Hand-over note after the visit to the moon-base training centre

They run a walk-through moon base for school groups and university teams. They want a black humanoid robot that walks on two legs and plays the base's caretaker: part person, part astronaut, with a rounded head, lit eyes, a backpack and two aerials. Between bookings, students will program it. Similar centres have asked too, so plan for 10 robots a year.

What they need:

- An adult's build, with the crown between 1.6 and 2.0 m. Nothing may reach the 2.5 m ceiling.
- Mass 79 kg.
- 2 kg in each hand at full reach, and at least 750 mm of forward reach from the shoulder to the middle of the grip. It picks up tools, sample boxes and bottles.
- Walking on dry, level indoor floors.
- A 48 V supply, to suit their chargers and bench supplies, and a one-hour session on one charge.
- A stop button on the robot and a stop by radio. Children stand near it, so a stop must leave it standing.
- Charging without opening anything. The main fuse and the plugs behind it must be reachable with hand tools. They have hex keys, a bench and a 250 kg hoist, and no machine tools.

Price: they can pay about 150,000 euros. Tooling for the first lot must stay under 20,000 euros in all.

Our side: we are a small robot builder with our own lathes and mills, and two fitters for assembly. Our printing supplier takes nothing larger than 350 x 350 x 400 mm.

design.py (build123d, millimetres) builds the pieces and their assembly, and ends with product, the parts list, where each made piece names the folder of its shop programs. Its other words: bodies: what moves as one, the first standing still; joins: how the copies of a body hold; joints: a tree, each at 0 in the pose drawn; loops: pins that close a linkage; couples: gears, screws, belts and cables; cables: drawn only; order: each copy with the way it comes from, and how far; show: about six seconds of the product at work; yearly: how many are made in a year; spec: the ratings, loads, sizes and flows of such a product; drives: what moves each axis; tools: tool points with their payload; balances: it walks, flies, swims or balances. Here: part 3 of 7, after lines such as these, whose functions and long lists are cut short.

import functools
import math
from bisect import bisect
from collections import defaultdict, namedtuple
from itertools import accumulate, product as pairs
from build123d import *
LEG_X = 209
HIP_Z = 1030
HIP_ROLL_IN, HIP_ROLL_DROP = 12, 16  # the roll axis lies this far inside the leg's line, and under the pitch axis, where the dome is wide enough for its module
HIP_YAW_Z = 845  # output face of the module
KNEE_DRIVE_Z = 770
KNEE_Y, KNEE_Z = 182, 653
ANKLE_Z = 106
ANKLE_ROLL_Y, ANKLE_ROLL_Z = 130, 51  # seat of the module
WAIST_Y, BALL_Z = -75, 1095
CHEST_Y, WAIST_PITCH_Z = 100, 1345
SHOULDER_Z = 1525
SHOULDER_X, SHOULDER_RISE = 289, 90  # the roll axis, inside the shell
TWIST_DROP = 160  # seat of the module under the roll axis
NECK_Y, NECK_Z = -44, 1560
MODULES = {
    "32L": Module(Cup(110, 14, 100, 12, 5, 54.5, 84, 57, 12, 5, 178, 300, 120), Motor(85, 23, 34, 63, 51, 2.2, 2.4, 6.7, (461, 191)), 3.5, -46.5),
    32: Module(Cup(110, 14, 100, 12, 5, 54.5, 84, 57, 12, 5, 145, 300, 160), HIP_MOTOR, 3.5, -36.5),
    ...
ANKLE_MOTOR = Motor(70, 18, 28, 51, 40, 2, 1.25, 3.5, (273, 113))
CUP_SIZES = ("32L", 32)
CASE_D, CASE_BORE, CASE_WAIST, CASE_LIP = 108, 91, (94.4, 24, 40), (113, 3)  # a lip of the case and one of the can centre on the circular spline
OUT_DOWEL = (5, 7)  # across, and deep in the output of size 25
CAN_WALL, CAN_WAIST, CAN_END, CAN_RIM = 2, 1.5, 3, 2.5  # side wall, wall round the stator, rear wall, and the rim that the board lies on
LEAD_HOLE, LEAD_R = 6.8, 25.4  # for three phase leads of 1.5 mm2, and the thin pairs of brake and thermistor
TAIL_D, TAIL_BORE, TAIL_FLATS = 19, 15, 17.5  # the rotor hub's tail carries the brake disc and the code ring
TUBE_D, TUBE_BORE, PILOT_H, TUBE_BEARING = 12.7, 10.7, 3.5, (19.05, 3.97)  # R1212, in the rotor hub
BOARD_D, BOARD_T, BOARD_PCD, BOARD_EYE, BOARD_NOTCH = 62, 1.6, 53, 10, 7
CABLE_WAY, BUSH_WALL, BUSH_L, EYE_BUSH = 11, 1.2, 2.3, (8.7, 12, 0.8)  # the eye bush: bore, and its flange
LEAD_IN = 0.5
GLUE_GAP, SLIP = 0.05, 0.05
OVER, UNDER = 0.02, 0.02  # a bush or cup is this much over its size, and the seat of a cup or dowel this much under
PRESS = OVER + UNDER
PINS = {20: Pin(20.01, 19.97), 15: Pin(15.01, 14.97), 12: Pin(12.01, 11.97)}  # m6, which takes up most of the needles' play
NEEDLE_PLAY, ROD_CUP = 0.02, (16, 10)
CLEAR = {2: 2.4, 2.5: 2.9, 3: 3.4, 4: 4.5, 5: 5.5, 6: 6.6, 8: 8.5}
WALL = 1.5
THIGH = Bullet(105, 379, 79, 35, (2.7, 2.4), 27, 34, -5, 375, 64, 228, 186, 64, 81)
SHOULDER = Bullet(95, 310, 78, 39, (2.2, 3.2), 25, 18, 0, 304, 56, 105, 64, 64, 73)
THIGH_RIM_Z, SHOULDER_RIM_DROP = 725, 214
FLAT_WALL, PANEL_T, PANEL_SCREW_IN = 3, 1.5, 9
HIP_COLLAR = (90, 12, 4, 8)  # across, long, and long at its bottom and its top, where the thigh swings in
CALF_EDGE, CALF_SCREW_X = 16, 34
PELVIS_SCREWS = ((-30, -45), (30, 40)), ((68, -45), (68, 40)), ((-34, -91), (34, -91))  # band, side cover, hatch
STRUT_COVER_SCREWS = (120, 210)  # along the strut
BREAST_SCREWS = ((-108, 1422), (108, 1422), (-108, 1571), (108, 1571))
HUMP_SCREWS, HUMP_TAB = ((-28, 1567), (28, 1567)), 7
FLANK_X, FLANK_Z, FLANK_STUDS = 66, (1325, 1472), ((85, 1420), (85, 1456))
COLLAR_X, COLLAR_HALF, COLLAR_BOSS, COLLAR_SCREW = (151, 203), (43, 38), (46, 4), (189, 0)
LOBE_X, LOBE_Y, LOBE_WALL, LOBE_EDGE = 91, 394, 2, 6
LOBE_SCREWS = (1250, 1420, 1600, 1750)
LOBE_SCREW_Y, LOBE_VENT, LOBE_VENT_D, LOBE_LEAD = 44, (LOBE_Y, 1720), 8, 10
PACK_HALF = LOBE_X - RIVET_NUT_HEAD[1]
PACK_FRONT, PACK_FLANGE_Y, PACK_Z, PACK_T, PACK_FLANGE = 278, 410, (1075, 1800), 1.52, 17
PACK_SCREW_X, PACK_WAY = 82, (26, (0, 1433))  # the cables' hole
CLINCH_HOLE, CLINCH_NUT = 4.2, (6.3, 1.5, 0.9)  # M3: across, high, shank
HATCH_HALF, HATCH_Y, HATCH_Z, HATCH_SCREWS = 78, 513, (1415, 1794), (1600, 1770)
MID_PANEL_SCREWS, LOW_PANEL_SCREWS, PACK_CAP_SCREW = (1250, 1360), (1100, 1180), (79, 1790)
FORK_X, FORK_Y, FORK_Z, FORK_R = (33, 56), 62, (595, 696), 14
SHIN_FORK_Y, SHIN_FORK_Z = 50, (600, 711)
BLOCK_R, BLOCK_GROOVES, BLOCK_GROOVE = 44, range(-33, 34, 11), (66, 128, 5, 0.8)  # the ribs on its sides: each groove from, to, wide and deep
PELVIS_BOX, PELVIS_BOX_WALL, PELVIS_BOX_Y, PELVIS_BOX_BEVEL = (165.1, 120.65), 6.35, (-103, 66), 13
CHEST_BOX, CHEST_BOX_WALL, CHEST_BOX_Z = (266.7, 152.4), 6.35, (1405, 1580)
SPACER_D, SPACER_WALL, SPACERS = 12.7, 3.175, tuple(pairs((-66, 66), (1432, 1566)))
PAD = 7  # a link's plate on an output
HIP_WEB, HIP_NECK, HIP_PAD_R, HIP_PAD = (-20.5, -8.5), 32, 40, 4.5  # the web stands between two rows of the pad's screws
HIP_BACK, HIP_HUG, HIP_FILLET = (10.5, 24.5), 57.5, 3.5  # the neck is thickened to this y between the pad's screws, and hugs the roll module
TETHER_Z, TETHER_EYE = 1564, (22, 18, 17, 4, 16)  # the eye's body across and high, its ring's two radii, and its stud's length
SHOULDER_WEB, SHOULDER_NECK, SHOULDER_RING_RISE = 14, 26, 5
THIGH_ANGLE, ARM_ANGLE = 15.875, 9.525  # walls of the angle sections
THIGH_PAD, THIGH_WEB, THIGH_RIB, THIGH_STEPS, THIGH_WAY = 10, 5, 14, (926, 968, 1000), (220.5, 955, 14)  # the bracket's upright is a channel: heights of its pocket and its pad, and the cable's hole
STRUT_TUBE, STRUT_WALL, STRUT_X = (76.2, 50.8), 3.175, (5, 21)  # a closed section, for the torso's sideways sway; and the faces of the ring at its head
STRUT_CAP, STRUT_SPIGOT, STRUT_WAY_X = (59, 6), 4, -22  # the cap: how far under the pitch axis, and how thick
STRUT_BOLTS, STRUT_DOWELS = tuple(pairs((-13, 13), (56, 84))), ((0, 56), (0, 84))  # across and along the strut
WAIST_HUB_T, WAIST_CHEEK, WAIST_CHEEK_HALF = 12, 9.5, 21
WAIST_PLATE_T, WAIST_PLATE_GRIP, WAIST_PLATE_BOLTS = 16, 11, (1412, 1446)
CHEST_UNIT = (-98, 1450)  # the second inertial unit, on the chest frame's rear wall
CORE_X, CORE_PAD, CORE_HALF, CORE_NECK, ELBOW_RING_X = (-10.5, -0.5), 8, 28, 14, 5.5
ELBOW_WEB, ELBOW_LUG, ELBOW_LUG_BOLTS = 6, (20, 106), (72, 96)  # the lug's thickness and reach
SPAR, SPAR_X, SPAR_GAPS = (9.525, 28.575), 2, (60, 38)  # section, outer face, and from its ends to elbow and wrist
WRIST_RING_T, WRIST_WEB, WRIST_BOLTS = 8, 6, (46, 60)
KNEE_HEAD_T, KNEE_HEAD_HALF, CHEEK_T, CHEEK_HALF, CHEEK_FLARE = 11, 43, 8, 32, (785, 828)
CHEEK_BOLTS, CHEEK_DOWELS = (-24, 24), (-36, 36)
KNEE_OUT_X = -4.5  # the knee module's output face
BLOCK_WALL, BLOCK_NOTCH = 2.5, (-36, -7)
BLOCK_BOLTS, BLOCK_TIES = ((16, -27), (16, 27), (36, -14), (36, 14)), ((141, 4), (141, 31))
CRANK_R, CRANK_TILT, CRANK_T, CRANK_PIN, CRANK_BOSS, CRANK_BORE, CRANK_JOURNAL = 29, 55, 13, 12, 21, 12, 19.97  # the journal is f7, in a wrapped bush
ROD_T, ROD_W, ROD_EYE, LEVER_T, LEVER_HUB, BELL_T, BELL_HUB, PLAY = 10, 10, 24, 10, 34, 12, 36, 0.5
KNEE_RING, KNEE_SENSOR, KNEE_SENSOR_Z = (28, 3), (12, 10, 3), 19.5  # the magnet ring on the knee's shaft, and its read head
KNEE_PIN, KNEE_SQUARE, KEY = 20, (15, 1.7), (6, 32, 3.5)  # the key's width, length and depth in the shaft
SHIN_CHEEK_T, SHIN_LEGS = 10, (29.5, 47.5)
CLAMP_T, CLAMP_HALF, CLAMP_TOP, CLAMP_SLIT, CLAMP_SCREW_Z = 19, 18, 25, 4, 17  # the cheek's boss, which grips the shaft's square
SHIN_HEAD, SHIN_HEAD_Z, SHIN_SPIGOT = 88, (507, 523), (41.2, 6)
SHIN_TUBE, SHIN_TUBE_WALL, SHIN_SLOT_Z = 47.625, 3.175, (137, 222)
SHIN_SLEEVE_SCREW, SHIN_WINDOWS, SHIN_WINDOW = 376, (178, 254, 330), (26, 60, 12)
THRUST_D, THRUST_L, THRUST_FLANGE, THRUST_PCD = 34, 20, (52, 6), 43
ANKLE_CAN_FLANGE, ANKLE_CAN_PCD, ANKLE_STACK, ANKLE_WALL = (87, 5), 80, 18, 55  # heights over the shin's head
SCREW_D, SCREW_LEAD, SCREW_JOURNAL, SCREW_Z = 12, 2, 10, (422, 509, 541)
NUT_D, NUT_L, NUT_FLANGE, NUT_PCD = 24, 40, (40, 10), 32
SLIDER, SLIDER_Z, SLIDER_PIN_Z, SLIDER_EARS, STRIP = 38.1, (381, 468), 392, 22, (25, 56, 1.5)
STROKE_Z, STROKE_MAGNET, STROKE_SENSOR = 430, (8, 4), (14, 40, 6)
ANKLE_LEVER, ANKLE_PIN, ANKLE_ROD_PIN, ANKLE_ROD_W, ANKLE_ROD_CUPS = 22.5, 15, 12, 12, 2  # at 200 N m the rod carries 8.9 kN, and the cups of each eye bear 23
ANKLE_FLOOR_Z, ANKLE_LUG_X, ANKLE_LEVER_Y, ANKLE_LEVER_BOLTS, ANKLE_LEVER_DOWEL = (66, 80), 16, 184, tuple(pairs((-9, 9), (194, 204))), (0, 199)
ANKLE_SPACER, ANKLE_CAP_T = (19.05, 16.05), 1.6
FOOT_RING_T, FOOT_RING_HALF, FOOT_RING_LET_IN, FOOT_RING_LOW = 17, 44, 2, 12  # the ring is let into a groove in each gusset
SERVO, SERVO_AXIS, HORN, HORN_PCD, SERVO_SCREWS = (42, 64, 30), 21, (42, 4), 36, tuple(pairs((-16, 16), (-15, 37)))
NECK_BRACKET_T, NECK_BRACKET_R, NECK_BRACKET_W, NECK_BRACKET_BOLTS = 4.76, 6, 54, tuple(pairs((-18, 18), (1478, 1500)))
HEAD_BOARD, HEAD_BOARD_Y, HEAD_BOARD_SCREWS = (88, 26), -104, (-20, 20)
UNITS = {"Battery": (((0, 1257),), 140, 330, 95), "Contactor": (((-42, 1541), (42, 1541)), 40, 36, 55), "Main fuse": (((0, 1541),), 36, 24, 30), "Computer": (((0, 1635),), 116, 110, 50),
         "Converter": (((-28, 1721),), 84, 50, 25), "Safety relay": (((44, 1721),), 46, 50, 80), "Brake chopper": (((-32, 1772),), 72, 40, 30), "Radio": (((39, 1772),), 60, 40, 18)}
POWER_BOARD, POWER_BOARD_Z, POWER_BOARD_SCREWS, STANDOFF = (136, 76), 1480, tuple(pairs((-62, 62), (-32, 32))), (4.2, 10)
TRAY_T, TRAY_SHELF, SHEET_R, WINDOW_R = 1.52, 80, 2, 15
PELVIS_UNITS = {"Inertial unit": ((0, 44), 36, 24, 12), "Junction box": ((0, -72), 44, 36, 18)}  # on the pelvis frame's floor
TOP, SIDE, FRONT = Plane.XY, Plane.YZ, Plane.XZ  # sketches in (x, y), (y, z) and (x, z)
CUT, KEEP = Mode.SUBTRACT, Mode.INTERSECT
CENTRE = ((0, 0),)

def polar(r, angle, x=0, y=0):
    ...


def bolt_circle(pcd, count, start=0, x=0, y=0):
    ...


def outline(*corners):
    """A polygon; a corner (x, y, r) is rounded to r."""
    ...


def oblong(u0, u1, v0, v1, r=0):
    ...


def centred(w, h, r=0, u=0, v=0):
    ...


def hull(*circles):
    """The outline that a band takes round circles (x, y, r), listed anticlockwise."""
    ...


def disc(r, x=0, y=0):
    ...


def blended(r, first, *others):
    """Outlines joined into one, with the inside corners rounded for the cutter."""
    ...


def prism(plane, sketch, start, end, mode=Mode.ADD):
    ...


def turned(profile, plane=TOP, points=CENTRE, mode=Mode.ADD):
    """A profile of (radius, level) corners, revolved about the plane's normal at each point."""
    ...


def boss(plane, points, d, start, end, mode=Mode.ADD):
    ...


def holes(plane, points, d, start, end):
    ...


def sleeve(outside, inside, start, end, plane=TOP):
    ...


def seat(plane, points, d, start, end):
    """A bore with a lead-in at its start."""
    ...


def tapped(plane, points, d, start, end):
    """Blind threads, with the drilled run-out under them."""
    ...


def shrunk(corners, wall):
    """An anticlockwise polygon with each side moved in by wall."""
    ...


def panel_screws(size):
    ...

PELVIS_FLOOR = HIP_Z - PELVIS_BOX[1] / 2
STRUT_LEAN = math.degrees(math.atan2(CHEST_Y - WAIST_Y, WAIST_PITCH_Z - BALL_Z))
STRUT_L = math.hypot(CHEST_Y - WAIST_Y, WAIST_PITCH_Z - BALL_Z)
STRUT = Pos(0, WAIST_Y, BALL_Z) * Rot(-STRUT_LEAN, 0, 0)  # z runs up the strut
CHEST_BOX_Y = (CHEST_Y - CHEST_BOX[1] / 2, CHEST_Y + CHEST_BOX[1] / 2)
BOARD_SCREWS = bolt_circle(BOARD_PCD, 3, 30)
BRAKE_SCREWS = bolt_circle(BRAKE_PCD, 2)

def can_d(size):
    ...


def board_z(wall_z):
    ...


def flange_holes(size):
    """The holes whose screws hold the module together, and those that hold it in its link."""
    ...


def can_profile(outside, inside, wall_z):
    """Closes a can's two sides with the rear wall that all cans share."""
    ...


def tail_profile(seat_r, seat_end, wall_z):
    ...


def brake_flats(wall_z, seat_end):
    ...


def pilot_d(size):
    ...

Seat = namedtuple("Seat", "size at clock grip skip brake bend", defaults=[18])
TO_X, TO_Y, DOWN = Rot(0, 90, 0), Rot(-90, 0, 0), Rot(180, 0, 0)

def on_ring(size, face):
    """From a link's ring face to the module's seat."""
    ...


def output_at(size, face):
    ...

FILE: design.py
SHOULDER_RING_Y = SHOULDER_WEB / 2 + SHOULDER_RING_RISE
PELVIS_ROOF = HIP_Z + PELVIS_BOX[1] / 2
HIP_PITCH = Seat(25, Pos(on_ring(25, PELVIS_BOX[0] / 2), 0, HIP_Z) * TO_X * Rot(0, 0, 15), -15, HIP_PAD, (7, 11), True, 15)
HIP_ROLL = Seat("32L", Pos(LEG_X - HIP_ROLL_IN, on_ring("32L", HIP_WEB[1]), HIP_Z - HIP_ROLL_DROP) * TO_Y * Rot(0, 0, -30), 0, THIGH_PAD, (), True, 15)
HIP_YAW = Seat(32, Pos(LEG_X, 0, HIP_YAW_Z + MODULES[32].gear.out) * DOWN * Rot(0, 0, -120), 0, KNEE_HEAD_T, (), True, 15)
KNEE = Seat(25, Pos(KNEE_OUT_X + MODULES[25].gear.out, 0, KNEE_DRIVE_Z) * Rot(0, -90, 0), 0, PAD, (0,), True)
ANKLE_ROLL = Seat(17, Pos(0, ANKLE_ROLL_Y, ANKLE_ROLL_Z) * TO_Y * Rot(0, 0, 15), -15, 8, (8, 9, 10), False)
WAIST_YAW = Seat(20, Pos(0, WAIST_Y, on_ring(20, PELVIS_ROOF)), 22.5, PAD, (), True)
WAIST_PITCH = Seat(25, Pos(on_ring(25, STRUT_X[1]), CHEST_Y, WAIST_PITCH_Z) * TO_X, 0, WAIST_PLATE_GRIP, (), True)
SHOULDER_PITCH = Seat(20, Pos(on_ring(20, CHEST_BOX[0] / 2), 0, 0) * TO_X, 0, PAD, (0, 4), True)
SHOULDER_ROLL = Seat(20, Pos(0, on_ring(20, SHOULDER_RING_Y), 0) * TO_Y * Rot(0, 0, 15), 0, ARM_ANGLE, (), True)
ARM_TWIST = Seat(17, Pos(0, 0, -TWIST_DROP) * DOWN, 15, CORE_PAD, (3, 8), True)
ELBOW = Seat(17, Pos(on_ring(17, ELBOW_RING_X), 0, 0) * TO_X, 0, ELBOW_WEB, (), True, 8.5)
WRIST = Seat(14, Pos(on_ring(14, SPAR_X + WRIST_RING_T), 0, 0) * TO_X * Rot(0, 0, 22.5), 0, WRIST_WEB, (), False, 3.2)


def output_screws(where):
    g = MODULES[where.size].gear
    return [p for k, p in enumerate(bolt_circle(g.out_pcd, g.out_holes, where.clock)) if k not in where.skip]


def output_dowels(where):
    g = MODULES[where.size].gear
    return [bolt_circle(g.out_pcd, g.out_holes, where.clock + 180 / g.out_holes)[k] for k in (2, 8)]


def bore_for(where, thick, frame=Pos()):
    """A link's bore for a module's can, and the threads or holes for its screws."""
    g, face, plane = MODULES[where.size].gear, -MODULES[where.size].can_flange, Plane(frame * where.at)
    seat(plane, CENTRE, can_d(where.size), face, face - thick)
    if where.size in CUP_SIZES:
        holes(plane, flange_holes(where.size)[1], CLEAR[g.screw], face, face - thick)
    elif thick > 13:
        tapped(plane, bolt_circle(g.pcd, g.holes), g.screw, face, face - 2 * g.screw - 2.5)
    else:
        holes(plane, bolt_circle(g.pcd, g.holes), g.screw, face, face - thick)


def recess_for(where, thick, frame=Pos()):
    """A link's pilot recess, cable way and screw holes for a module's output."""
    g, plane = MODULES[where.size].gear, Plane(frame * where.at)
    seat(plane, CENTRE, pilot_d(where.size), g.out, g.out + PILOT_H)
    holes(plane, CENTRE, CABLE_WAY, g.out, g.out + thick)
    holes(plane, output_screws(where), CLEAR[g.out_screw], g.out, g.out + where.grip)


# ---------------------------------------------------------------- Pelvis, waist and chest frames, in the robot's coordinates
ABOUT_TURN = Rot(0, 0, 180)  # takes a left-hand piece to the right


def unit_screws(at, wide, high):
    """Four screws for the battery, two for a small unit."""
    return [(at[0] + u * (wide / 2 - 8), at[1] + v * (high / 2 - 20)) for u, v in pairs((-1, 1), (-1, 1) if high > 200 else (0,))]


def make_pelvis_frame():
    (wide, high), wall, (front, rear) = PELVIS_BOX, PELVIS_BOX_WALL, PELVIS_BOX_Y
    nose = front - high * math.tan(math.radians(PELVIS_BOX_BEVEL))
    with BuildPart() as frame:
        prism(SIDE, outline((front, PELVIS_FLOOR), (rear, PELVIS_FLOOR), (rear, PELVIS_ROOF), (nose, PELVIS_ROOF)), -wide / 2, wide / 2)
        prism(FRONT, centred(wide - 2 * wall, high - 2 * wall, 0, 0, HIP_Z), nose, rear, CUT)
        for turn in (Pos(), ABOUT_TURN):
            bore_for(HIP_PITCH, wall, turn)
        bore_for(WAIST_YAW, wall)
        prism(TOP, oblong(-56, 56, -14, 46, 12), HIP_Z, PELVIS_ROOF, CUT)
        for window in ((-56, 56, -32, 26, 12), (-64, -27, -84, -52, 12), (27, 64, -84, -52, 12)):
            prism(TOP, oblong(*window), PELVIS_FLOOR, HIP_Z, CUT)
        holes(SIDE, [(-82, HIP_Z - 22), (-88, HIP_Z + 24)], 34, -wide / 2, wide / 2)
        holes(TOP, [*PELVIS_SCREWS[0], *PELVIS_SCREWS[2], *((side * x, y) for x, y in PELVIS_SCREWS[1] for side in (-1, 1))], 4, PELVIS_FLOOR, PELVIS_FLOOR + wall)
        for at, across, along, _ in PELVIS_UNITS.values():
            holes(TOP, unit_screws(at, across, along), CLEAR[4], PELVIS_FLOOR, PELVIS_FLOOR + wall)
            holes(TOP, unit_screws(at, across, along), 8.2, PELVIS_FLOOR, PELVIS_FLOOR + 4)
    return frame.part


WAIST_HUB_Z = output_at(20, PELVIS_ROOF), output_at(20, PELVIS_ROOF) + WAIST_HUB_T
STRUT_BORE = [size - 2 * STRUT_WALL for size in STRUT_TUBE]
STRUT_TOP = STRUT_L - sum(STRUT_CAP)


def on_strut(across, along):
    point = (STRUT * Pos(0, across, along)).position
    return point.Y, point.Z


def along_at(across, z):
    """How far up the strut a line beside its axis reaches that height."""
    return (z - on_strut(across, 0)[1]) / math.cos(math.radians(STRUT_LEAN))

def make_waist_hub():
    """Its two cheeks stand inside the strut's side walls."""
    (face, floor), half, r, wide = WAIST_HUB_Z, WAIST_CHEEK_HALF, MODULES[20].gear.face / 2, (STRUT_BORE[0] - SLIP) / 2
    top, plane = STRUT_BOLTS[-1][1] + 8, Plane(WAIST_YAW.at)
    side = outline((WAIST_Y - r, face), on_strut(half, along_at(half, face)), (*on_strut(half, top), 7), (*on_strut(-half, top), 7), (*on_strut(-half, along_at(-half, floor)), 7), (WAIST_Y - r, floor))
    with BuildPart() as hub:
        prism(SIDE, side, -wide, wide)
        prism(TOP, centred(2 * (wide - WAIST_CHEEK), 400), floor, floor + 100, CUT)
        prism(TOP, outline((-wide, WAIST_Y - r, 26), (wide, WAIST_Y - r, 26), (wide, 50), (-wide, 50)), face, floor + 100, KEEP)
        recess_for(WAIST_YAW, WAIST_HUB_T)
        holes(plane, output_screws(WAIST_YAW), 7.5, MODULES[20].gear.out + PAD, MODULES[20].gear.out + WAIST_HUB_T)
        for x in (-wide, wide):
            holes(SIDE, [on_strut(*bolt) for bolt in STRUT_BOLTS], 5, x, 0)
            seat(SIDE, [on_strut(*dowel) for dowel in STRUT_DOWELS], 8 - UNDER, x, 0)
    return hub.part


def make_strut():
    """In its own coordinates: z runs up from the ball's centre."""
    wide, deep = (size / 2 for size in STRUT_TUBE)
    with BuildPart() as tube:
        prism(TOP, centred(*STRUT_TUBE), STRUT_BOLTS[0][1] - 9, STRUT_TOP)
        prism(TOP, centred(*STRUT_BORE), 0, STRUT_TOP, CUT)
        holes(SIDE, STRUT_BOLTS, CLEAR[5], -wide, wide)
        for x in (-wide, wide):
            seat(SIDE, STRUT_DOWELS, 8 - UNDER, x, 0)
        holes(SIDE, [(0, z) for z in STRUT_COVER_SCREWS], 3, 0, wide)
        holes(FRONT, [(0, z) for z in STRUT_COVER_SCREWS], 3, 0, deep)
    return tube.part


def make_strut_head():
    """In the strut's coordinates. Its cap closes the tube, and its ring holds the module of waist pitch."""
    deep, cap, low = STRUT_TUBE[1] / 2, STRUT_TOP + STRUT_CAP[1], STRUT_TOP - STRUT_SPIGOT
    with BuildPart() as head:
        prism(SIDE, blended(7, oblong(-deep, deep, cap, STRUT_L), disc(MODULES[25].gear.od / 2, 0, STRUT_L)), *STRUT_X)
        prism(TOP, centred(*STRUT_TUBE), STRUT_TOP, cap)
        prism(TOP, centred(STRUT_BORE[0] - 0.1, STRUT_BORE[1] - 0.1, 2), low, STRUT_TOP)  # centres it in the tube for welding
        prism(TOP, oblong(3 - STRUT_BORE[0] / 2, -4, 3 - STRUT_BORE[1] / 2, STRUT_BORE[1] / 2 - 3, 7), low, STRUT_TOP + 2, CUT)
        holes(TOP, [(STRUT_WAY_X, 0)], CABLE_WAY, low, cap)
        bore_for(WAIST_PITCH, STRUT_X[1] - STRUT_X[0], STRUT.inverse())  # bored after welding
    return head.part


WAIST_PLATE_X = output_at(25, STRUT_X[1]), output_at(25, STRUT_X[1]) + WAIST_PLATE_T
WAIST_PLATE_SCREWS = [(sum(WAIST_PLATE_X) / 2, z) for z in WAIST_PLATE_BOLTS]


def make_waist_plate():
    """Solid from the output to the chest frame, where the torso's sway bends it."""
    half, low, top, (x0, x1) = CHEST_BOX[1] / 2 - CHEST_BOX_WALL - 0.1, CHEST_BOX_Z[0], WAIST_PLATE_BOLTS[1] + 6, WAIST_PLATE_X
    with BuildPart() as plate:
        prism(SIDE, hull((CHEST_Y, WAIST_PITCH_Z, 35), (CHEST_Y + half - 6, low, 6), (CHEST_Y + half - 3, top - 3, 3), (CHEST_Y - half + 3, top - 3, 3), (CHEST_Y - half + 6, low, 6)), x0, x1)
        recess_for(WAIST_PITCH, WAIST_PLATE_T)
        holes(Plane(WAIST_PITCH.at), output_screws(WAIST_PITCH), 7.5, MODULES[25].gear.out + WAIST_PLATE_GRIP, MODULES[25].gear.out + WAIST_PLATE_T)
        holes(SIDE, [(CHEST_Y, WAIST_PITCH_Z)], 42, x0 + 7, x1)
        prism(SIDE, outline((CHEST_Y - 24, low, 16), (CHEST_Y + 24, low, 16), (CHEST_Y + half - 14, top - 8, 16), (CHEST_Y + half - 14, top + 9), (CHEST_Y - half + 14, top + 9), (CHEST_Y - half + 14, top - 8, 16)), x0, x1, CUT)
        holes(SIDE, [(CHEST_Y + half + 6.5, SPACERS[0][1])], 16, x0, x1)  # clear of a screw of the backpack
        for side in (-1, 1):
            tapped(FRONT, WAIST_PLATE_SCREWS, 5, CHEST_Y + side * half, CHEST_Y + side * (half - 11))
    return plate.part


SHOULDERS = Pos(0, CHEST_Y, SHOULDER_Z)
CHEST_UNIT_SCREWS = unit_screws(CHEST_UNIT, *PELVIS_UNITS["Inertial unit"][1:3])


def make_chest_frame():
    (wide, deep), wall, (front, rear) = CHEST_BOX, CHEST_BOX_WALL, CHEST_BOX_Y
    with BuildPart() as frame:
        prism(TOP, centred(wide, deep, 0, 0, CHEST_Y), *CHEST_BOX_Z)
        prism(TOP, centred(wide - 2 * wall, deep - 2 * wall, 0, 0, CHEST_Y), *CHEST_BOX_Z, CUT)
        for turn in (Pos(), ABOUT_TURN):
            bore_for(SHOULDER_PITCH, wall, SHOULDERS * turn)
        holes(SIDE, FLANK_STUDS, 5, -wide / 2, wide / 2)
        for y0, y1 in ((38, 72), (100, 162)):
            prism(SIDE, oblong(y0, y1, 1417, 1466, 10), -wide / 2, wide / 2, CUT)
        for window in ((-94, 38, 1417, 1464), (70, 120, 1434, 1464), (-120, -32, 1476, 1560), (32, 120, 1476, 1560), (-22, 22, 1514, 1566)):
            prism(FRONT, oblong(*window, 10), front, CHEST_Y, CUT)
        for window in ((-52, 38, 1419, 1458), (-116, 116, 1472, 1548)):
            prism(FRONT, oblong(*window, 10), CHEST_Y, rear, CUT)
        holes(FRONT, WAIST_PLATE_SCREWS, CLEAR[5], front, rear)
        holes(FRONT, BREAST_SCREWS, CLEAR[4], front, CHEST_Y)
        holes(FRONT, BREAST_SCREWS, 9, CHEST_Y, rear)  # for the driver
        holes(FRONT, [(0, TETHER_Z)], CLEAR[8], CHEST_Y, rear)
        holes(FRONT, NECK_BRACKET_BOLTS, 4, front, CHEST_Y)
        holes(FRONT, HUMP_SCREWS, 4, CHEST_Y, rear)
        holes(FRONT, SPACERS, 6, CHEST_Y, rear)
        holes(FRONT, CHEST_UNIT_SCREWS, CLEAR[4], CHEST_Y, rear)
    return frame.part


def make_pack_spacer():
    with BuildPart() as spacer:
        sleeve(SPACER_D, SPACER_D - 2 * SPACER_WALL, 0, PACK_FRONT - CHEST_BOX_Y[1])
    return spacer.part


def bent(corner, ends, t, r):
    """The section of a sheet with one square bend: its outside corner, and where the two legs end."""
    (u, v), (far_u, far_v) = corner, ends
    du, dv = math.copysign(t, far_u - u), math.copysign(t, far_v - v)
    return outline((u, v, r + t), (far_u, v), (far_u, v + dv), (u + du, v + dv, r), (u + du, far_v), (u, far_v))


SERVO_FLOOR = NECK_Z - HORN[1] - SERVO[2]
NECK_BRACKET_ENDS = NECK_Y - SERVO_AXIS - 2, NECK_BRACKET_BOLTS[0][1] - 10
YAW_SERVO_SCREWS = [(x, NECK_Y + y) for x, y in SERVO_SCREWS]


def make_neck_bracket():
    with BuildPart() as bracket:
        prism(SIDE, bent((CHEST_BOX_Y[0], SERVO_FLOOR), NECK_BRACKET_ENDS, NECK_BRACKET_T, NECK_BRACKET_R), -NECK_BRACKET_W / 2, NECK_BRACKET_W / 2)
        holes(TOP, YAW_SERVO_SCREWS, CLEAR[2.5], SERVO_FLOOR - NECK_BRACKET_T, SERVO_FLOOR)
        holes(FRONT, NECK_BRACKET_BOLTS, CLEAR[4], CHEST_BOX_Y[0] - NECK_BRACKET_T, CHEST_BOX_Y[0])
    return bracket.part


PACK_WALL = PACK_FRONT + PACK_T
BATTERY_SCREWS = unit_screws(UNITS["Battery"][0][0], *UNITS["Battery"][1:3])
STANDOFFS = [(x, POWER_BOARD_Z + z) for x, z in POWER_BOARD_SCREWS]
PACK_CAP_SCREWS = [(side * PACK_CAP_SCREW[0], PACK_CAP_SCREW[1]) for side in (-1, 1)]
PACK_FRONT_HOLES = ((CLEAR[6], SPACERS), (STANDOFF[0], STANDOFFS), (3.2, PACK_CAP_SCREWS), (PACK_WAY[0], [PACK_WAY[1]]),
                    (CLEAR[4], [p for places, wide, high, _ in UNITS.values() for at in places for p in unit_screws(at, wide, high)]))
PACK_SIDE_HOLES = ((CLEAR[4], [(LOBE_Y - LOBE_SCREW_Y, z) for z in LOBE_SCREWS]), (10, [LOBE_VENT]))
PACK_WINDOWS = [(PACK_FRONT + 24, PACK_FLANGE_Y - 24, low + 22, high - 22) for low, high in zip((PACK_Z[0], *LOBE_SCREWS), (*LOBE_SCREWS[:-1], LOBE_VENT[1] + 6))]
PACK_FRONT_WINDOWS = ((-50, 50, 1280, 1394), (-40, 40, 1590, 1680))  # behind the chest, and shut by the battery and the computer
PACK_FLANGE_HOLES = list(pairs((-PACK_SCREW_X, PACK_SCREW_X), HATCH_SCREWS + MID_PANEL_SCREWS + LOW_PANEL_SCREWS))


def make_pack_frame():
    x, t, r = PACK_HALF, PACK_T, SHEET_R
    half = [(x, PACK_FRONT, r + t), (x, PACK_FLANGE_Y, r + t), (x - PACK_FLANGE, PACK_FLANGE_Y), (x - PACK_FLANGE, PACK_FLANGE_Y - t), (x - t, PACK_FLANGE_Y - t, r), (x - t, PACK_WALL, r)]
    with BuildPart() as frame:
        prism(TOP, outline(*half, *((-u, *rest) for u, *rest in half[::-1])), *PACK_Z)
        for d, points in PACK_FRONT_HOLES:
            holes(FRONT, points, d, PACK_FRONT, PACK_WALL)
        for d, points in PACK_SIDE_HOLES:
            holes(SIDE, points, d, -x, x)
        for window in PACK_WINDOWS:
            prism(SIDE, oblong(*window, WINDOW_R), -x, x, CUT)
        for window in PACK_FRONT_WINDOWS:
            prism(FRONT, oblong(*window, WINDOW_R), PACK_FRONT, PACK_WALL, CUT)
        holes(FRONT, PACK_FLANGE_HOLES, CLINCH_HOLE, PACK_FLANGE_Y - t, PACK_FLANGE_Y)
    return frame.part


BATTERY_Z = [UNITS["Battery"][0][0][1] + side * UNITS["Battery"][2] / 2 for side in (-1, 1)]
TRAY_FLOOR, TRAY_TOP, TRAY_HALF = BATTERY_Z[0] - TRAY_T, BATTERY_Z[1] - 8, UNITS["Battery"][1] / 2
TRAY_WINDOW = (20 - TRAY_HALF, TRAY_HALF - 20, TRAY_FLOOR + 30, TRAY_TOP - 20)


def make_battery_tray():
    with BuildPart() as tray:
        prism(SIDE, bent((PACK_WALL, TRAY_FLOOR), (PACK_WALL + TRAY_SHELF, TRAY_TOP), TRAY_T, SHEET_R), -TRAY_HALF, TRAY_HALF)
        prism(FRONT, oblong(*TRAY_WINDOW, WINDOW_R), PACK_WALL, PACK_WALL + TRAY_T, CUT)
        holes(FRONT, BATTERY_SCREWS, CLEAR[4], PACK_WALL, PACK_WALL + TRAY_T)
    return tray.part


def make_power_board():
    with BuildPart() as board:
        prism(TOP, centred(*POWER_BOARD, 3), 0, BOARD_T)
        holes(TOP, POWER_BOARD_SCREWS, 3.2, 0, BOARD_T)
    return board.part


def make_head_board():
    with BuildPart() as board:
        prism(TOP, centred(*HEAD_BOARD, 8), 0, BOARD_T)
        holes(TOP, [(x, 0) for x in HEAD_BOARD_SCREWS], 3.2, 0, BOARD_T)
    return board.part


# ---------------------------------------------------------------- Hip and shoulder links
def hip_pad(gap=0):
    return disc(HIP_PAD_R + gap, 0, HIP_Z) & centred(100, 2 * (HIP_NECK + gap), 0, 0, HIP_Z)


def make_hip_yoke():
    """In the robot's coordinates. Its thick neck spreads the leg's moments over the pad, where two dowels take the torque with the screws."""
    face, (axis, _, z), (back, half), plane = output_at(25, PELVIS_BOX[0] / 2), HIP_ROLL.at.position, HIP_BACK, Plane(HIP_PITCH.at)
    out, root = MODULES[25].gear.out, face + HIP_PAD
    with BuildPart() as yoke:
        prism(SIDE, hip_pad(), face, root)
        prism(FRONT, blended(10, hull((root + 10, HIP_Z + HIP_NECK, 0), (root + 10, HIP_Z - HIP_NECK, 0), (axis, z, CASE_LIP[0] / 2)), oblong(root, root + 10, HIP_Z - HIP_NECK, HIP_Z + HIP_NECK)), *HIP_WEB)
        prism(FRONT, oblong(root, axis - 40, HIP_Z - half, HIP_Z + half) - disc(HIP_HUG, axis, z), HIP_WEB[1], back)
        prism(TOP, oblong(root, root + HIP_FILLET, HIP_WEB[1], HIP_WEB[1] + HIP_FILLET) - disc(HIP_FILLET, root + HIP_FILLET, HIP_WEB[1] + HIP_FILLET), HIP_Z - HIP_NECK, HIP_Z + HIP_NECK)
        recess_for(HIP_PITCH, 12)
        seat(plane, output_dowels(HIP_PITCH), OUT_DOWEL[0] - UNDER, out, out + HIP_PAD)
        prism(FRONT, oblong(root + 5, axis - HIP_HUG + 4, HIP_Z - 7, HIP_Z + 7, 6.5), HIP_WEB[0], CABLE_WAY / 2, CUT)  # cable way
        bore_for(HIP_ROLL, HIP_WEB[1] - HIP_WEB[0])
    return yoke.part


def make_hip_collar():
    """The round stub that shows between pelvis and thigh."""
    (across, long, low, high), start = HIP_COLLAR, output_at(25, PELVIS_BOX[0] / 2) + 0.5
    with BuildPart() as collar:
        prism(SIDE, disc(across / 2, 0, HIP_Z) - hip_pad(0.1), start, start + long)
        for short, way in ((low, -1), (high, 1)):
            prism(FRONT, outline((start + short, HIP_Z + way * across / 2), (start + long, HIP_Z + way * across / 2), (start + long, HIP_Z + way * 10)), -across, across, CUT)
    return collar.part


def make_shoulder_yoke():
    """Origin on the pitch axis, at the chest's middle."""
    face, r, half, axis = output_at(20, CHEST_BOX[0] / 2), MODULES[20].gear.od / 2, SHOULDER_WEB / 2, (SHOULDER_X, SHOULDER_RISE)
    back = face + PAD
    with BuildPart() as yoke:
        prism(SIDE, disc(MODULES[20].gear.face / 2 - 2) & centred(100, 2 * SHOULDER_NECK), face, back)
        prism(FRONT, blended(8, hull((back + 4, -SHOULDER_NECK, 0), (*axis, 22), (back + 4, SHOULDER_NECK, 0)), oblong(back, back + 4, -SHOULDER_NECK, SHOULDER_NECK), disc(r, *axis)), -half, half)
        boss(FRONT, [axis], 2 * r, half, SHOULDER_RING_Y)
        recess_for(SHOULDER_PITCH, PAD + 10)
        prism(FRONT, hull((back + 9, 2, 6.5), (axis[0] - 54, axis[1] - 39, 14)), -half, 2, CUT)  # cable way
        holes(FRONT, [COLLAR_SCREW], 3, -half, half)
        bore_for(SHOULDER_ROLL, SHOULDER_WEB + SHOULDER_RING_RISE, Pos(SHOULDER_X, 0, SHOULDER_RISE))
    return yoke.part


def bracket_places(roll, turn):
    """The roll axis, the next module's axis, and the inside of the upright and the underside of the foot."""
    top, foot = roll.at.position, turn.at.position
    return top, foot, top.Y + MODULES[roll.size].gear.out, foot.Z + MODULES[turn.size].can_flange


def bracket(roll, turn, shell, rim_z, wall, half):
    """Cut from angle section: hangs on a roll output, and holds the next module and the shell."""
    (top, foot, y, z), r = bracket_places(roll, turn), MODULES[turn.size].gear.od / 2
    flat = foot.X + FLAT_WALL - shell.flat
    with BuildPart() as link:
        prism(FRONT, hull((top.X, top.Z, MODULES[roll.size].gear.out_pcd / 2 + 5.5), (foot.X - half, z + wall, 0), (foot.X + half, z + wall, 0)), y, y + wall)
        ring = hull((flat + 4, shell.slot_y - 23, 4), (foot.X, 0, r), (foot.X + half, y - 6, 0), (foot.X - half, y - 6, 0), (flat + 4, shell.slot_y + 23, 4))
        prism(TOP, blended(6.5, ring, oblong(foot.X - half, foot.X + half, 0, y + wall)), z, z + wall)
        recess_for(roll, wall)
        bore_for(turn, wall)
        tapped(SIDE, [(v, rim_z + w) for v, w in panel_screws(shell)], 4, flat, flat + 10)
    return link.part


def make_thigh_bracket():
    """In the robot's coordinates. The two ribs of its upright carry the torque of hip pitch."""
    (top, foot, y, z), (low, step, pad), half = bracket_places(HIP_ROLL, HIP_YAW), THIGH_STEPS, 43
    back, heads = y + THIGH_ANGLE, 26
    plain = bracket(HIP_ROLL, HIP_YAW, THIGH, THIGH_RIM_Z, THIGH_ANGLE, half)
    with BuildPart() as link:
        add(plain)
        prism(FRONT, disc(MODULES[32].gear.out_pcd / 2 + 5, top.X, top.Z) + oblong(top.X - 60, top.X + 60, pad, top.Z + 60), y + THIGH_PAD, back, CUT)
        prism(FRONT, outline((foot.X - half + THIGH_RIB, low, 7), (foot.X + half - THIGH_RIB, low, 7), (top.X + heads + 2, step, 7), (top.X - heads + 8, step, 7)), y + THIGH_WEB, back, CUT)
        holes(FRONT, [THIGH_WAY[:2]], THIGH_WAY[2], y, back)  # cable way
    return link.part


def make_arm_bracket():
    """Origin on the roll axis."""
    (top, foot, y, z), half = bracket_places(SHOULDER_ROLL, ARM_TWIST), 34
    plain = bracket(SHOULDER_ROLL, ARM_TWIST, SHOULDER, -SHOULDER_RIM_DROP, ARM_ANGLE, half)
    with BuildPart() as link:
        add(plain)
        prism(FRONT, hull((top.X, top.Z - 54, 11), (foot.X, z + ARM_ANGLE + 32, half - 20)), y, y + ARM_ANGLE, CUT)
        prism(TOP, centred(20, 28, 7, foot.X - 53, SHOULDER.slot_y), z, z + ARM_ANGLE, CUT)
        tapped(TOP, [(foot.X, MODULES[ARM_TWIST.size].gear.pcd / 2)], 3, z, z + ARM_ANGLE)  # this one ends in the upright leg
    return link.part


# ---------------------------------------------------------------- Knee: origin on the floor under the hip, +x outward
KNEE_HEAD_Z = HIP_YAW_Z - KNEE_HEAD_T, HIP_YAW_Z
KNEE_HEAD_BOLTS, KNEE_HEAD_DOWELS = ([(y, sum(KNEE_HEAD_Z) / 2) for y in row] for row in (CHEEK_BOLTS, CHEEK_DOWELS))
CHEEK_X = FORK_X[0], FORK_X[0] + CHEEK_T
CRANK_ARM, LEVER_ARM = polar(CRANK_R, 180 - CRANK_TILT), polar(CRANK_R, 270 - CRANK_TILT)  # (y, z) with the knee straight
LEVER_X = ROD_T / 2 + PLAY, ROD_T / 2 + PLAY + LEVER_T
BELL_X, BLOCK_BOSS_X = (LEVER_X[0], LEVER_X[0] + BELL_T), LEVER_X[1] + KNEE_RING[1] + 2 * PLAY
BLOCK_FLOOR = FORK_X[0] - 3
BLOCK_CABLE = 23, Pos(0, KNEE_Y, KNEE_Z) * Rot(CRANK_TILT - 180, 0, 0), CABLE_WAY  # its x, its way out, and its diameter


def at_knee(points):
    return [(y, KNEE_Z + z) for y, z in points]


def make_knee_head():
    with BuildPart() as head:
        prism(TOP, centred(2 * FORK_X[0], 2 * KNEE_HEAD_HALF, 2), *KNEE_HEAD_Z)
        recess_for(HIP_YAW, KNEE_HEAD_T, Pos(-LEG_X, 0, 0))
        for side in (-1, 1):
            tapped(SIDE, KNEE_HEAD_BOLTS, 6, side * FORK_X[0], side * (FORK_X[0] - 13))
            seat(SIDE, KNEE_HEAD_DOWELS, 6 - UNDER, side * FORK_X[0], side * (FORK_X[0] - 14))
    return head.part


def cheek_outline(gap=0):
    half = [(CHEEK_HALF + gap, KNEE_Z), (CHEEK_HALF + gap, CHEEK_FLARE[0]), (KNEE_HEAD_HALF + gap, CHEEK_FLARE[1]), (KNEE_HEAD_HALF + gap, KNEE_HEAD_Z[1])]
    return blended(8, disc(BLOCK_R + gap, 0, KNEE_Z), outline(*half, *((-y, z) for y, z in half[::-1])))


def cheek_holes(pin):
    seat(SIDE, [(0, KNEE_Z)], pin, *CHEEK_X)
    holes(SIDE, at_knee((side * y, z) for y, z in BLOCK_BOLTS for side in (-1, 1)), 6, *CHEEK_X)
    holes(SIDE, KNEE_HEAD_BOLTS, CLEAR[6], *CHEEK_X)
    seat(SIDE, KNEE_HEAD_DOWELS, 6 - UNDER, *CHEEK_X[::-1])


def make_inner_cheek():
    """Carries the far end of the crank, so that the rod's force stays in the planes of both cheeks"""
    with BuildPart() as cheek:
        prism(SIDE, cheek_outline(), *CHEEK_X)
        for low, high in ((KNEE_Z + BLOCK_R + 4, KNEE_DRIVE_Z - 22), (KNEE_DRIVE_Z + 22, KNEE_HEAD_Z[0] - 8)):
            prism(SIDE, oblong(-20, 20, low, high, 16), *CHEEK_X, CUT)
        seat(SIDE, [(0, KNEE_DRIVE_Z)], KNEE_PIN + 3, *CHEEK_X)  # wrapped bush, ISO 3547
        cheek_holes(KNEE_PIN + 0.03)
    return cheek.part


def make_outer_cheek():
    """Carries the knee's module"""
    r, face = MODULES[25].gear.od / 2, KNEE.at.position.X + MODULES[25].can_flange
    with BuildPart() as cheek:
        prism(SIDE, blended(8, cheek_outline(), disc(r, 0, KNEE_DRIVE_Z)), *CHEEK_X)
        boss(SIDE, [(0, KNEE_DRIVE_Z)], 2 * r, face, CHEEK_X[0])
        bore_for(KNEE, CHEEK_X[1] - face)
        cheek_holes(PINS[KNEE_PIN].seat)
    return cheek.part


def fork_cover(corners, x0, plate, plate_x, posts):
    """A hollow slab that gives a cheek its shape."""
    with BuildPart() as cover:
        prism(SIDE, outline(*corners), x0, FORK_X[1])
        chamfer(cover.faces().sort_by(Axis.X)[-1].edges(), 1.5)
        prism(SIDE, outline(*shrunk(corners, WALL)), x0 + FLAT_WALL, FORK_X[1] - WALL, CUT)
        prism(SIDE, plate, x0, plate_x + 0.3, CUT)
        boss(SIDE, posts, 12, plate_x + 0.1, FORK_X[1] - 1)  # bonded to the cheek
    return cover.part


def make_knee_cover():
    corners = ((-FORK_Y, FORK_Z[0], FORK_R), (FORK_Y, FORK_Z[0], FORK_R), (FORK_Y, FORK_Z[1], 4), (-FORK_Y, FORK_Z[1], 4))
    return fork_cover(corners, FORK_X[0], cheek_outline(0.3), CHEEK_X[1], at_knee(((0, -36), (-22, 0), (22, 0))))


def knee_block(side):
    """The half toward that side of x."""
    inner, (y, low), boss_d = BLOCK_R - BLOCK_WALL, BLOCK_TIES[0], KNEE_PIN + 16
    rib = [(y + 6, KNEE_Z + inner, 5), (y + 6, KNEE_Z + low - 6, 5), (y - 6, KNEE_Z + low - 6, 5), (y - 6, KNEE_Z + inner, 5)]
    room = outline((-inner, KNEE_Z - inner, inner), (KNEE_Y + inner, KNEE_Z - inner, inner), (KNEE_Y + inner, KNEE_Z + inner, inner - 12), *rib, (-inner, KNEE_Z + inner, inner))
    with BuildPart() as half:
        prism(SIDE, hull((0, KNEE_Z, BLOCK_R), (KNEE_Y, KNEE_Z, BLOCK_R)), 0, side * FORK_X[0])
        prism(SIDE, room & hull((0, KNEE_Z, inner), (KNEE_Y, KNEE_Z, inner)), 0, side * BLOCK_FLOOR, CUT)
        prism(SIDE, oblong(*BLOCK_NOTCH, KNEE_Z, KNEE_Z + 2 * BLOCK_R), 0, side * BLOCK_FLOOR, CUT)  # way of the rod and the cable
        prism(SIDE, hull((KNEE_Y, KNEE_Z, boss_d / 2), (KNEE_Y, KNEE_Z + KNEE_SENSOR_Z, 6)), side * BLOCK_BOSS_X, side * BLOCK_FLOOR)
        seat(SIDE, [(KNEE_Y, KNEE_Z)], KNEE_PIN + 6 - UNDER, side * BLOCK_BOSS_X, side * (BLOCK_BOSS_X + 12))  # needle cup 20 x 26 x 12
        holes(SIDE, [(KNEE_Y, KNEE_Z)], KNEE_PIN + 1, 0, side * FORK_X[0])
        holes(SIDE, [(0, KNEE_Z)], KNEE_PIN + SLIP, 0, side * FORK_X[0])
        holes(SIDE, at_knee(BLOCK_BOLTS), CLEAR[6], side * BLOCK_FLOOR, side * FORK_X[0])
        for z in BLOCK_GROOVES:
            prism(SIDE, oblong(*BLOCK_GROOVE[:2], KNEE_Z + z - BLOCK_GROOVE[2] / 2, KNEE_Z + z + BLOCK_GROOVE[2] / 2, 2.2), side * (FORK_X[0] - BLOCK_GROOVE[3]), side * FORK_X[0], CUT)
        holes(Plane(BLOCK_CABLE[1]), [(side * BLOCK_CABLE[0], 0)], BLOCK_CABLE[2], inner - 1, BLOCK_R + 1)  # cable way
        if side > 0:
            tapped(SIDE, at_knee(BLOCK_TIES), 5, 0, 13)
        else:
            holes(SIDE, at_knee(BLOCK_TIES), CLEAR[5], -FORK_X[0], 0)
            holes(SIDE, at_knee(BLOCK_TIES), 9, -FORK_X[0], 5.5 - FORK_X[0])
    return half.part


def make_knee_block_left():
    return knee_block(1)


def make_knee_block_right():
    return knee_block(-1)


def make_crank():
    """In the module's coordinates. Its journal runs in the inner cheek"""
    g, where, r = MODULES[25].gear, KNEE._replace(at=Pos()), CRANK_JOURNAL / 2
    end = KNEE.at.position.X + CHEEK_X[1]
    with BuildPart() as crank:
        prism(TOP, blended(7, disc(g.out_pcd / 2 + 5), disc(CRANK_BOSS / 2, CRANK_R)), g.out, g.out + PAD)
        prism(TOP, hull((0, 0, CRANK_BOSS / 2), (CRANK_R, 0, CRANK_BOSS / 2)), g.out + PAD, g.out + CRANK_T)
        sleeve(2 * r, CRANK_BORE, g.out + CRANK_T, end)
        recess_for(where, PILOT_H)
        seat(TOP, [(CRANK_R, 0)], PINS[CRANK_PIN].seat, g.out + CRANK_T, g.out)
    return crank.part


def rod(length, wide, cups):
    """Lies along x, from the origin; each eye takes that many needle cups side by side"""
    half, ends = cups * ROD_CUP[1] / 2, [(0, 0), (length, 0)]
    with BuildPart() as link:
        prism(TOP, blended(8, oblong(0, length, -wide / 2, wide / 2), disc(ROD_EYE / 2), disc(ROD_EYE / 2, length)), -ROD_T / 2, ROD_T / 2)
        boss(TOP, ends, ROD_EYE, -half, half)
        seat(TOP, ends, ROD_CUP[0] - UNDER, half, -half)
    return link.part


def make_thigh_rod():
    return rod(KNEE_DRIVE_Z - KNEE_Z, ROD_W, 1)


def make_knee_rod():
    return rod(KNEE_Y, ROD_W, 1)


def make_bell_crank():
    with BuildPart() as plate:
        prism(TOP, hull((0, 0, BELL_HUB / 2), (*CRANK_ARM, CRANK_BOSS / 2), (*LEVER_ARM, CRANK_BOSS / 2)), 0, BELL_T)
        seat(TOP, CENTRE, KNEE_PIN + 6 - UNDER, BELL_T, 0)  # needle cup 20 x 26 x 12
        seat(TOP, [CRANK_ARM, LEVER_ARM], PINS[CRANK_PIN].seat, BELL_T, 0)
    return plate.part


def make_knee_spacer():
    with BuildPart() as spacer:
        sleeve(KNEE_PIN + 8, KNEE_PIN + 0.2, 0, BLOCK_FLOOR - BELL_X[1] - PLAY)
    return spacer.part


KEYWAY_TOP = KNEE_PIN / 2 + KEY[0] - KEY[2] + 0.3


def make_knee_lever():
    """Pressed on the shaft and keyed; its arm points along -x"""
    with BuildPart() as lever:
        prism(TOP, hull((0, 0, LEVER_HUB / 2), (-CRANK_R, 0, CRANK_BOSS / 2)), 0, LEVER_T)
        seat(TOP, CENTRE, KNEE_PIN - 0.03, LEVER_T, 0)
        seat(TOP, [(-CRANK_R, 0)], PINS[CRANK_PIN].seat, LEVER_T, 0)
        prism(TOP, centred(2 * KEYWAY_TOP, KEY[0]), 0, LEVER_T, CUT)  # two keyways, DIN 6885
    return lever.part


SHAFT_D, SHAFT_BORE, SHAFT_SHOULDER = PINS[KNEE_PIN].d, 6, FORK_X[0] + PLAY  # ground, for the needles
SHIN_CHEEK_X = SHAFT_SHOULDER, SHAFT_SHOULDER + SHIN_CHEEK_T
LEVER_TURN, SQUARE_TURN = 90 - CRANK_TILT, 45  # from +y to the key, and to a flat of the square
CLAMP_END = SHAFT_SHOULDER + CLAMP_T
CLAMP_SCREW = [(SHAFT_SHOULDER + CLAMP_T / 2, KNEE_Z + CLAMP_SCREW_Z)]


def make_knee_shaft():
    """Along z, with its key seats toward +x and -x"""
    with BuildPart() as shaft:
        boss(TOP, CENTRE, SHAFT_D, -SHAFT_SHOULDER, SHAFT_SHOULDER)
        prism(TOP, centred(KNEE_SQUARE[0], KNEE_SQUARE[0], KNEE_SQUARE[1]).moved(Rot(0, 0, SQUARE_TURN - LEVER_TURN)), -CLAMP_END, CLAMP_END)
        holes(TOP, CENTRE, SHAFT_BORE, -CLAMP_END, CLAMP_END)
        for side in (-1, 1):  # DIN 6885; the square-ended keys lie between the round ends
            prism(SIDE, centred(KEY[0], KEY[1] + KEY[0], KEY[0] / 2), side * (KNEE_PIN / 2 - KEY[2]), side * KNEE_PIN, CUT)
    return shaft.part

# ---------------------------------------------------------------- Shin: origin on the floor under the knee
SHIN_BOLTS = [(side * sum(SHIN_LEGS) / 2, sum(SHIN_HEAD_Z) / 2) for side in (-1, 1)]
THRUST_SCREWS, ANKLE_CAN_SCREWS, NUT_SCREWS = bolt_circle(THRUST_PCD, 4, 45), bolt_circle(ANKLE_CAN_PCD, 4), bolt_circle(NUT_PCD, 4, 45)


def clamp_outline(gap=0):
    return hull((0, KNEE_Z, CLAMP_HALF + gap), (CLAMP_HALF - 2, KNEE_Z + CLAMP_TOP - 2, 2 + gap), (2 - CLAMP_HALF, KNEE_Z + CLAMP_TOP - 2, 2 + gap))


def shin_cheek_outline(gap=0):
    out, hip, r = SHIN_LEGS[1] + gap, SHIN_FORK_Z[0] + 4, CLAMP_HALF + gap
    half = [(out, SHIN_HEAD_Z[0]), (out, hip, 20), (r, KNEE_Z + 4, 8), (r, KNEE_Z + CLAMP_TOP + gap, 2 + gap)]
    return outline(*half, *((-y, *rest) for y, *rest in half[::-1]))


def make_shin_cheek():
    """A screw across the slit draws the boss tight on all four flats of the square."""
    (across, r), inner, low = KNEE_SQUARE, SHIN_LEGS[0], SHIN_HEAD_Z[0] - 20
    with BuildPart() as cheek:
        prism(SIDE, shin_cheek_outline(), *SHIN_CHEEK_X)
        prism(SIDE, clamp_outline(), SHIN_CHEEK_X[1], CLAMP_END)
        prism(SIDE, outline((-inner, low), (inner, low), (inner, SHIN_FORK_Z[0], 12), (0, SHIN_FORK_Z[0] + 30, 12), (-inner, SHIN_FORK_Z[0], 12)), *SHIN_CHEEK_X, CUT)  # the ankle's motor stands in here
        prism(SIDE, centred(across + 0.02, across + 0.02, r).moved(Pos(0, KNEE_Z) * Rot(0, 0, SQUARE_TURN)), SHAFT_SHOULDER, CLAMP_END, CUT)
        prism(SIDE, oblong(-CLAMP_SLIT / 2, CLAMP_SLIT / 2, KNEE_Z, KNEE_Z + CLAMP_TOP), SHAFT_SHOULDER, CLAMP_END, CUT)
        holes(FRONT, CLAMP_SCREW, CLEAR[6], CLAMP_HALF, 0)
        holes(FRONT, CLAMP_SCREW, 6, 0, -CLAMP_HALF)
        holes(SIDE, SHIN_BOLTS, CLEAR[6], *SHIN_CHEEK_X)
    return cheek.part


def make_shin_fork_cover():
    (low, top), half = SHIN_FORK_Z, SHIN_FORK_Y
    opening = shin_cheek_outline(0.3) + centred(2 * CLAMP_HALF + 14, 12, 1, 0, CLAMP_SCREW[0][1])  # it passes over the clamp's screw
    return fork_cover(((-half, low, 4), (half, low, 4), (half, top, FORK_R), (-half, top, FORK_R)), SHIN_CHEEK_X[0], opening, SHIN_CHEEK_X[1], at_knee(((-20, -27), (20, -27), (-33, -42), (33, -42))))


def make_shin_head():
    low, top = SHIN_HEAD_Z
    with BuildPart() as head:
        prism(TOP, blended(3.5, centred(SHIN_HEAD, 24, 4), centred(2 * SHAFT_SHOULDER, 2 * SHIN_LEGS[1], 2)), low, top)
        sleeve(ANKLE_MOTOR.od, THRUST_FLANGE[0] + 2, top, top + 2)  # pilot of the motor's can
        prism(TOP, centred(SHIN_SPIGOT[0], SHIN_SPIGOT[0], 2), low - SHIN_SPIGOT[1], low)  # centres it in the tube for welding
        seat(TOP, CENTRE, THRUST_D + SLIP, top, low - SHIN_SPIGOT[1])  # bored after welding, in line with the tube
        tapped(TOP, THRUST_SCREWS, 4, top, top - 8)
        tapped(TOP, ANKLE_CAN_SCREWS, 3, top, top - 6)
        tapped(TOP, [(side * CALF_SCREW_X, 0) for side in (-1, 1)], 4, low, low + 9)
        for side in (-1, 1):
            tapped(SIDE, SHIN_BOLTS, 6, side * SHAFT_SHOULDER, side * (SHAFT_SHOULDER - 16))
    return head.part


def make_shin_tube():
    half, bore = SHIN_TUBE / 2, SHIN_TUBE - 2 * SHIN_TUBE_WALL
    with BuildPart() as tube:
        prism(SIDE, outline((-half, ANKLE_Z, 0), (-11, ANKLE_Z - 19), (11, ANKLE_Z - 19), (half, ANKLE_Z), (half, SHIN_HEAD_Z[0]), (-half, SHIN_HEAD_Z[0])), -half, half)
        prism(TOP, centred(bore, bore), 0, SHIN_HEAD_Z[0], CUT)
        for side in (-1, 1):
            seat(SIDE, [(0, ANKLE_Z)], PINS[ANKLE_PIN].seat, side * half, 0)
        prism(FRONT, blended(4, oblong(-ANKLE_LUG_X - 1, ANKLE_LUG_X + 1, 0, SHIN_SLOT_Z[0], 4), oblong(-7, 7, 20, SHIN_SLOT_Z[1], 6)), bore / 2, half, CUT)  # way of the lever and the rod
        holes(FRONT, [(0, SHIN_SLEEVE_SCREW)], 3, 0, half)
        for z in SHIN_WINDOWS:
            prism(SIDE, centred(*SHIN_WINDOW, 0, z), -half, half, CUT)
            prism(FRONT, centred(*SHIN_WINDOW, 0, z), -half, half if z == SHIN_WINDOWS[-1] else 0, CUT)
    return tube.part


def make_ankle_spacer():
    """Props the tube's walls while the ankle's pin is pressed through them."""
    with BuildPart() as spacer:
        sleeve(*ANKLE_SPACER, 0, SHIN_SPIGOT[0])
    return spacer.part


def make_ankle_can():
    """z = 0 on the shin's head, and +z toward it, as in a module."""
    m, (across, thick) = ANKLE_MOTOR, ANKLE_CAN_FLANGE
    bore, stack = (m.od + GLUE_GAP) / 2, -ANKLE_STACK - m.stack
    outside = [(across / 2, 0), (across / 2, -thick), (m.od / 2 + CAN_WAIST, -thick)]
    with BuildPart() as can:
        turned(can_profile(outside, [(bore + LEAD_IN, 0), (bore, -LEAD_IN), (bore, stack), (m.od / 2 - 1, stack)], -ANKLE_WALL))
        holes(TOP, ANKLE_CAN_SCREWS, CLEAR[3], -thick, 0)
        holes(TOP, BOARD_SCREWS, 3, board_z(-ANKLE_WALL), -ANKLE_WALL)
        holes(TOP, BRAKE_SCREWS, CLEAR[3], board_z(-ANKLE_WALL), -ANKLE_WALL)
        holes(TOP, [(0, LEAD_R)], LEAD_HOLE, board_z(-ANKLE_WALL), -ANKLE_WALL)
    return can.part


def make_ankle_hub():
    """In the can's coordinates. It is pressed on the roller screw and clamps the thrust bearing."""
    m, foot, end, bore = ANKLE_MOTOR, -THRUST_FLANGE[1], SHIN_HEAD_Z[1] - SCREW_Z[2] - 0.5, (SCREW_JOURNAL - PRESS) / 2
    shoulder = 2 - ANKLE_STACK
    with BuildPart() as hub:
        turned([(bore + LEAD_IN, foot), (9, foot), (9, shoulder + 2), (m.bore / 2 + 1.5, shoulder + 2), (m.bore / 2 + 1.5, shoulder), ((m.bore - GLUE_GAP) / 2, shoulder),
                *tail_profile((m.bore - GLUE_GAP) / 2, shoulder - m.stack - 4, -ANKLE_WALL), (TAIL_BORE / 2, end - 5), (CLEAR[5] / 2, end - 5), (CLEAR[5] / 2, end), (bore, end), (bore, foot - LEAD_IN)])
        brake_flats(-ANKLE_WALL, shoulder - m.stack - 4)
    return hub.part


def make_slider():
    (low, top), root = SLIDER_Z, SLIDER_PIN_Z + ROD_EYE / 2 + 1
    with BuildPart() as slider:
        prism(TOP, centred(SLIDER, SLIDER), low, top)
        seat(TOP, CENTRE, NUT_D + SLIP, top, top - NUT_L + NUT_FLANGE[1] - 1)
        holes(TOP, CENTRE, NUT_D - 3, root + 3, top)
        tapped(TOP, NUT_SCREWS, 4, top, top - 11)
        holes(FRONT, [(0, STROKE_Z)], STROKE_MAGNET[0] + 0.1, SLIDER / 2, SLIDER / 2 - STROKE_MAGNET[1])
        prism(TOP, centred(2 * SLIDER, 2 * SLIDER) - centred(2 * SLIDER, SLIDER_EARS), low, root, CUT)
        prism(TOP, centred(ANKLE_ROD_CUPS * ROD_CUP[1] + PLAY, 2 * SLIDER), low, root, CUT)
        holes(SIDE, [(0, SLIDER_PIN_Z)], PINS[ANKLE_ROD_PIN].seat, -SLIDER / 2, SLIDER / 2)
    return slider.part


def make_ankle_rod():
    return rod(math.hypot(SLIDER_PIN_Z - ANKLE_Z, ANKLE_LEVER), ANKLE_ROD_W, ANKLE_ROD_CUPS)


# ---------------------------------------------------------------- Ankle and foot: origin on the floor under the hip
CROSS_FACE = ANKLE_ROLL_Y + MODULES[17].gear.out
LEVER_PIN = KNEE_Y + ANKLE_LEVER, ANKLE_Z
FOOT_RING_Y = ANKLE_ROLL_Y - MODULES[17].can_flange - FOOT_RING_T, ANKLE_ROLL_Y - MODULES[17].can_flange
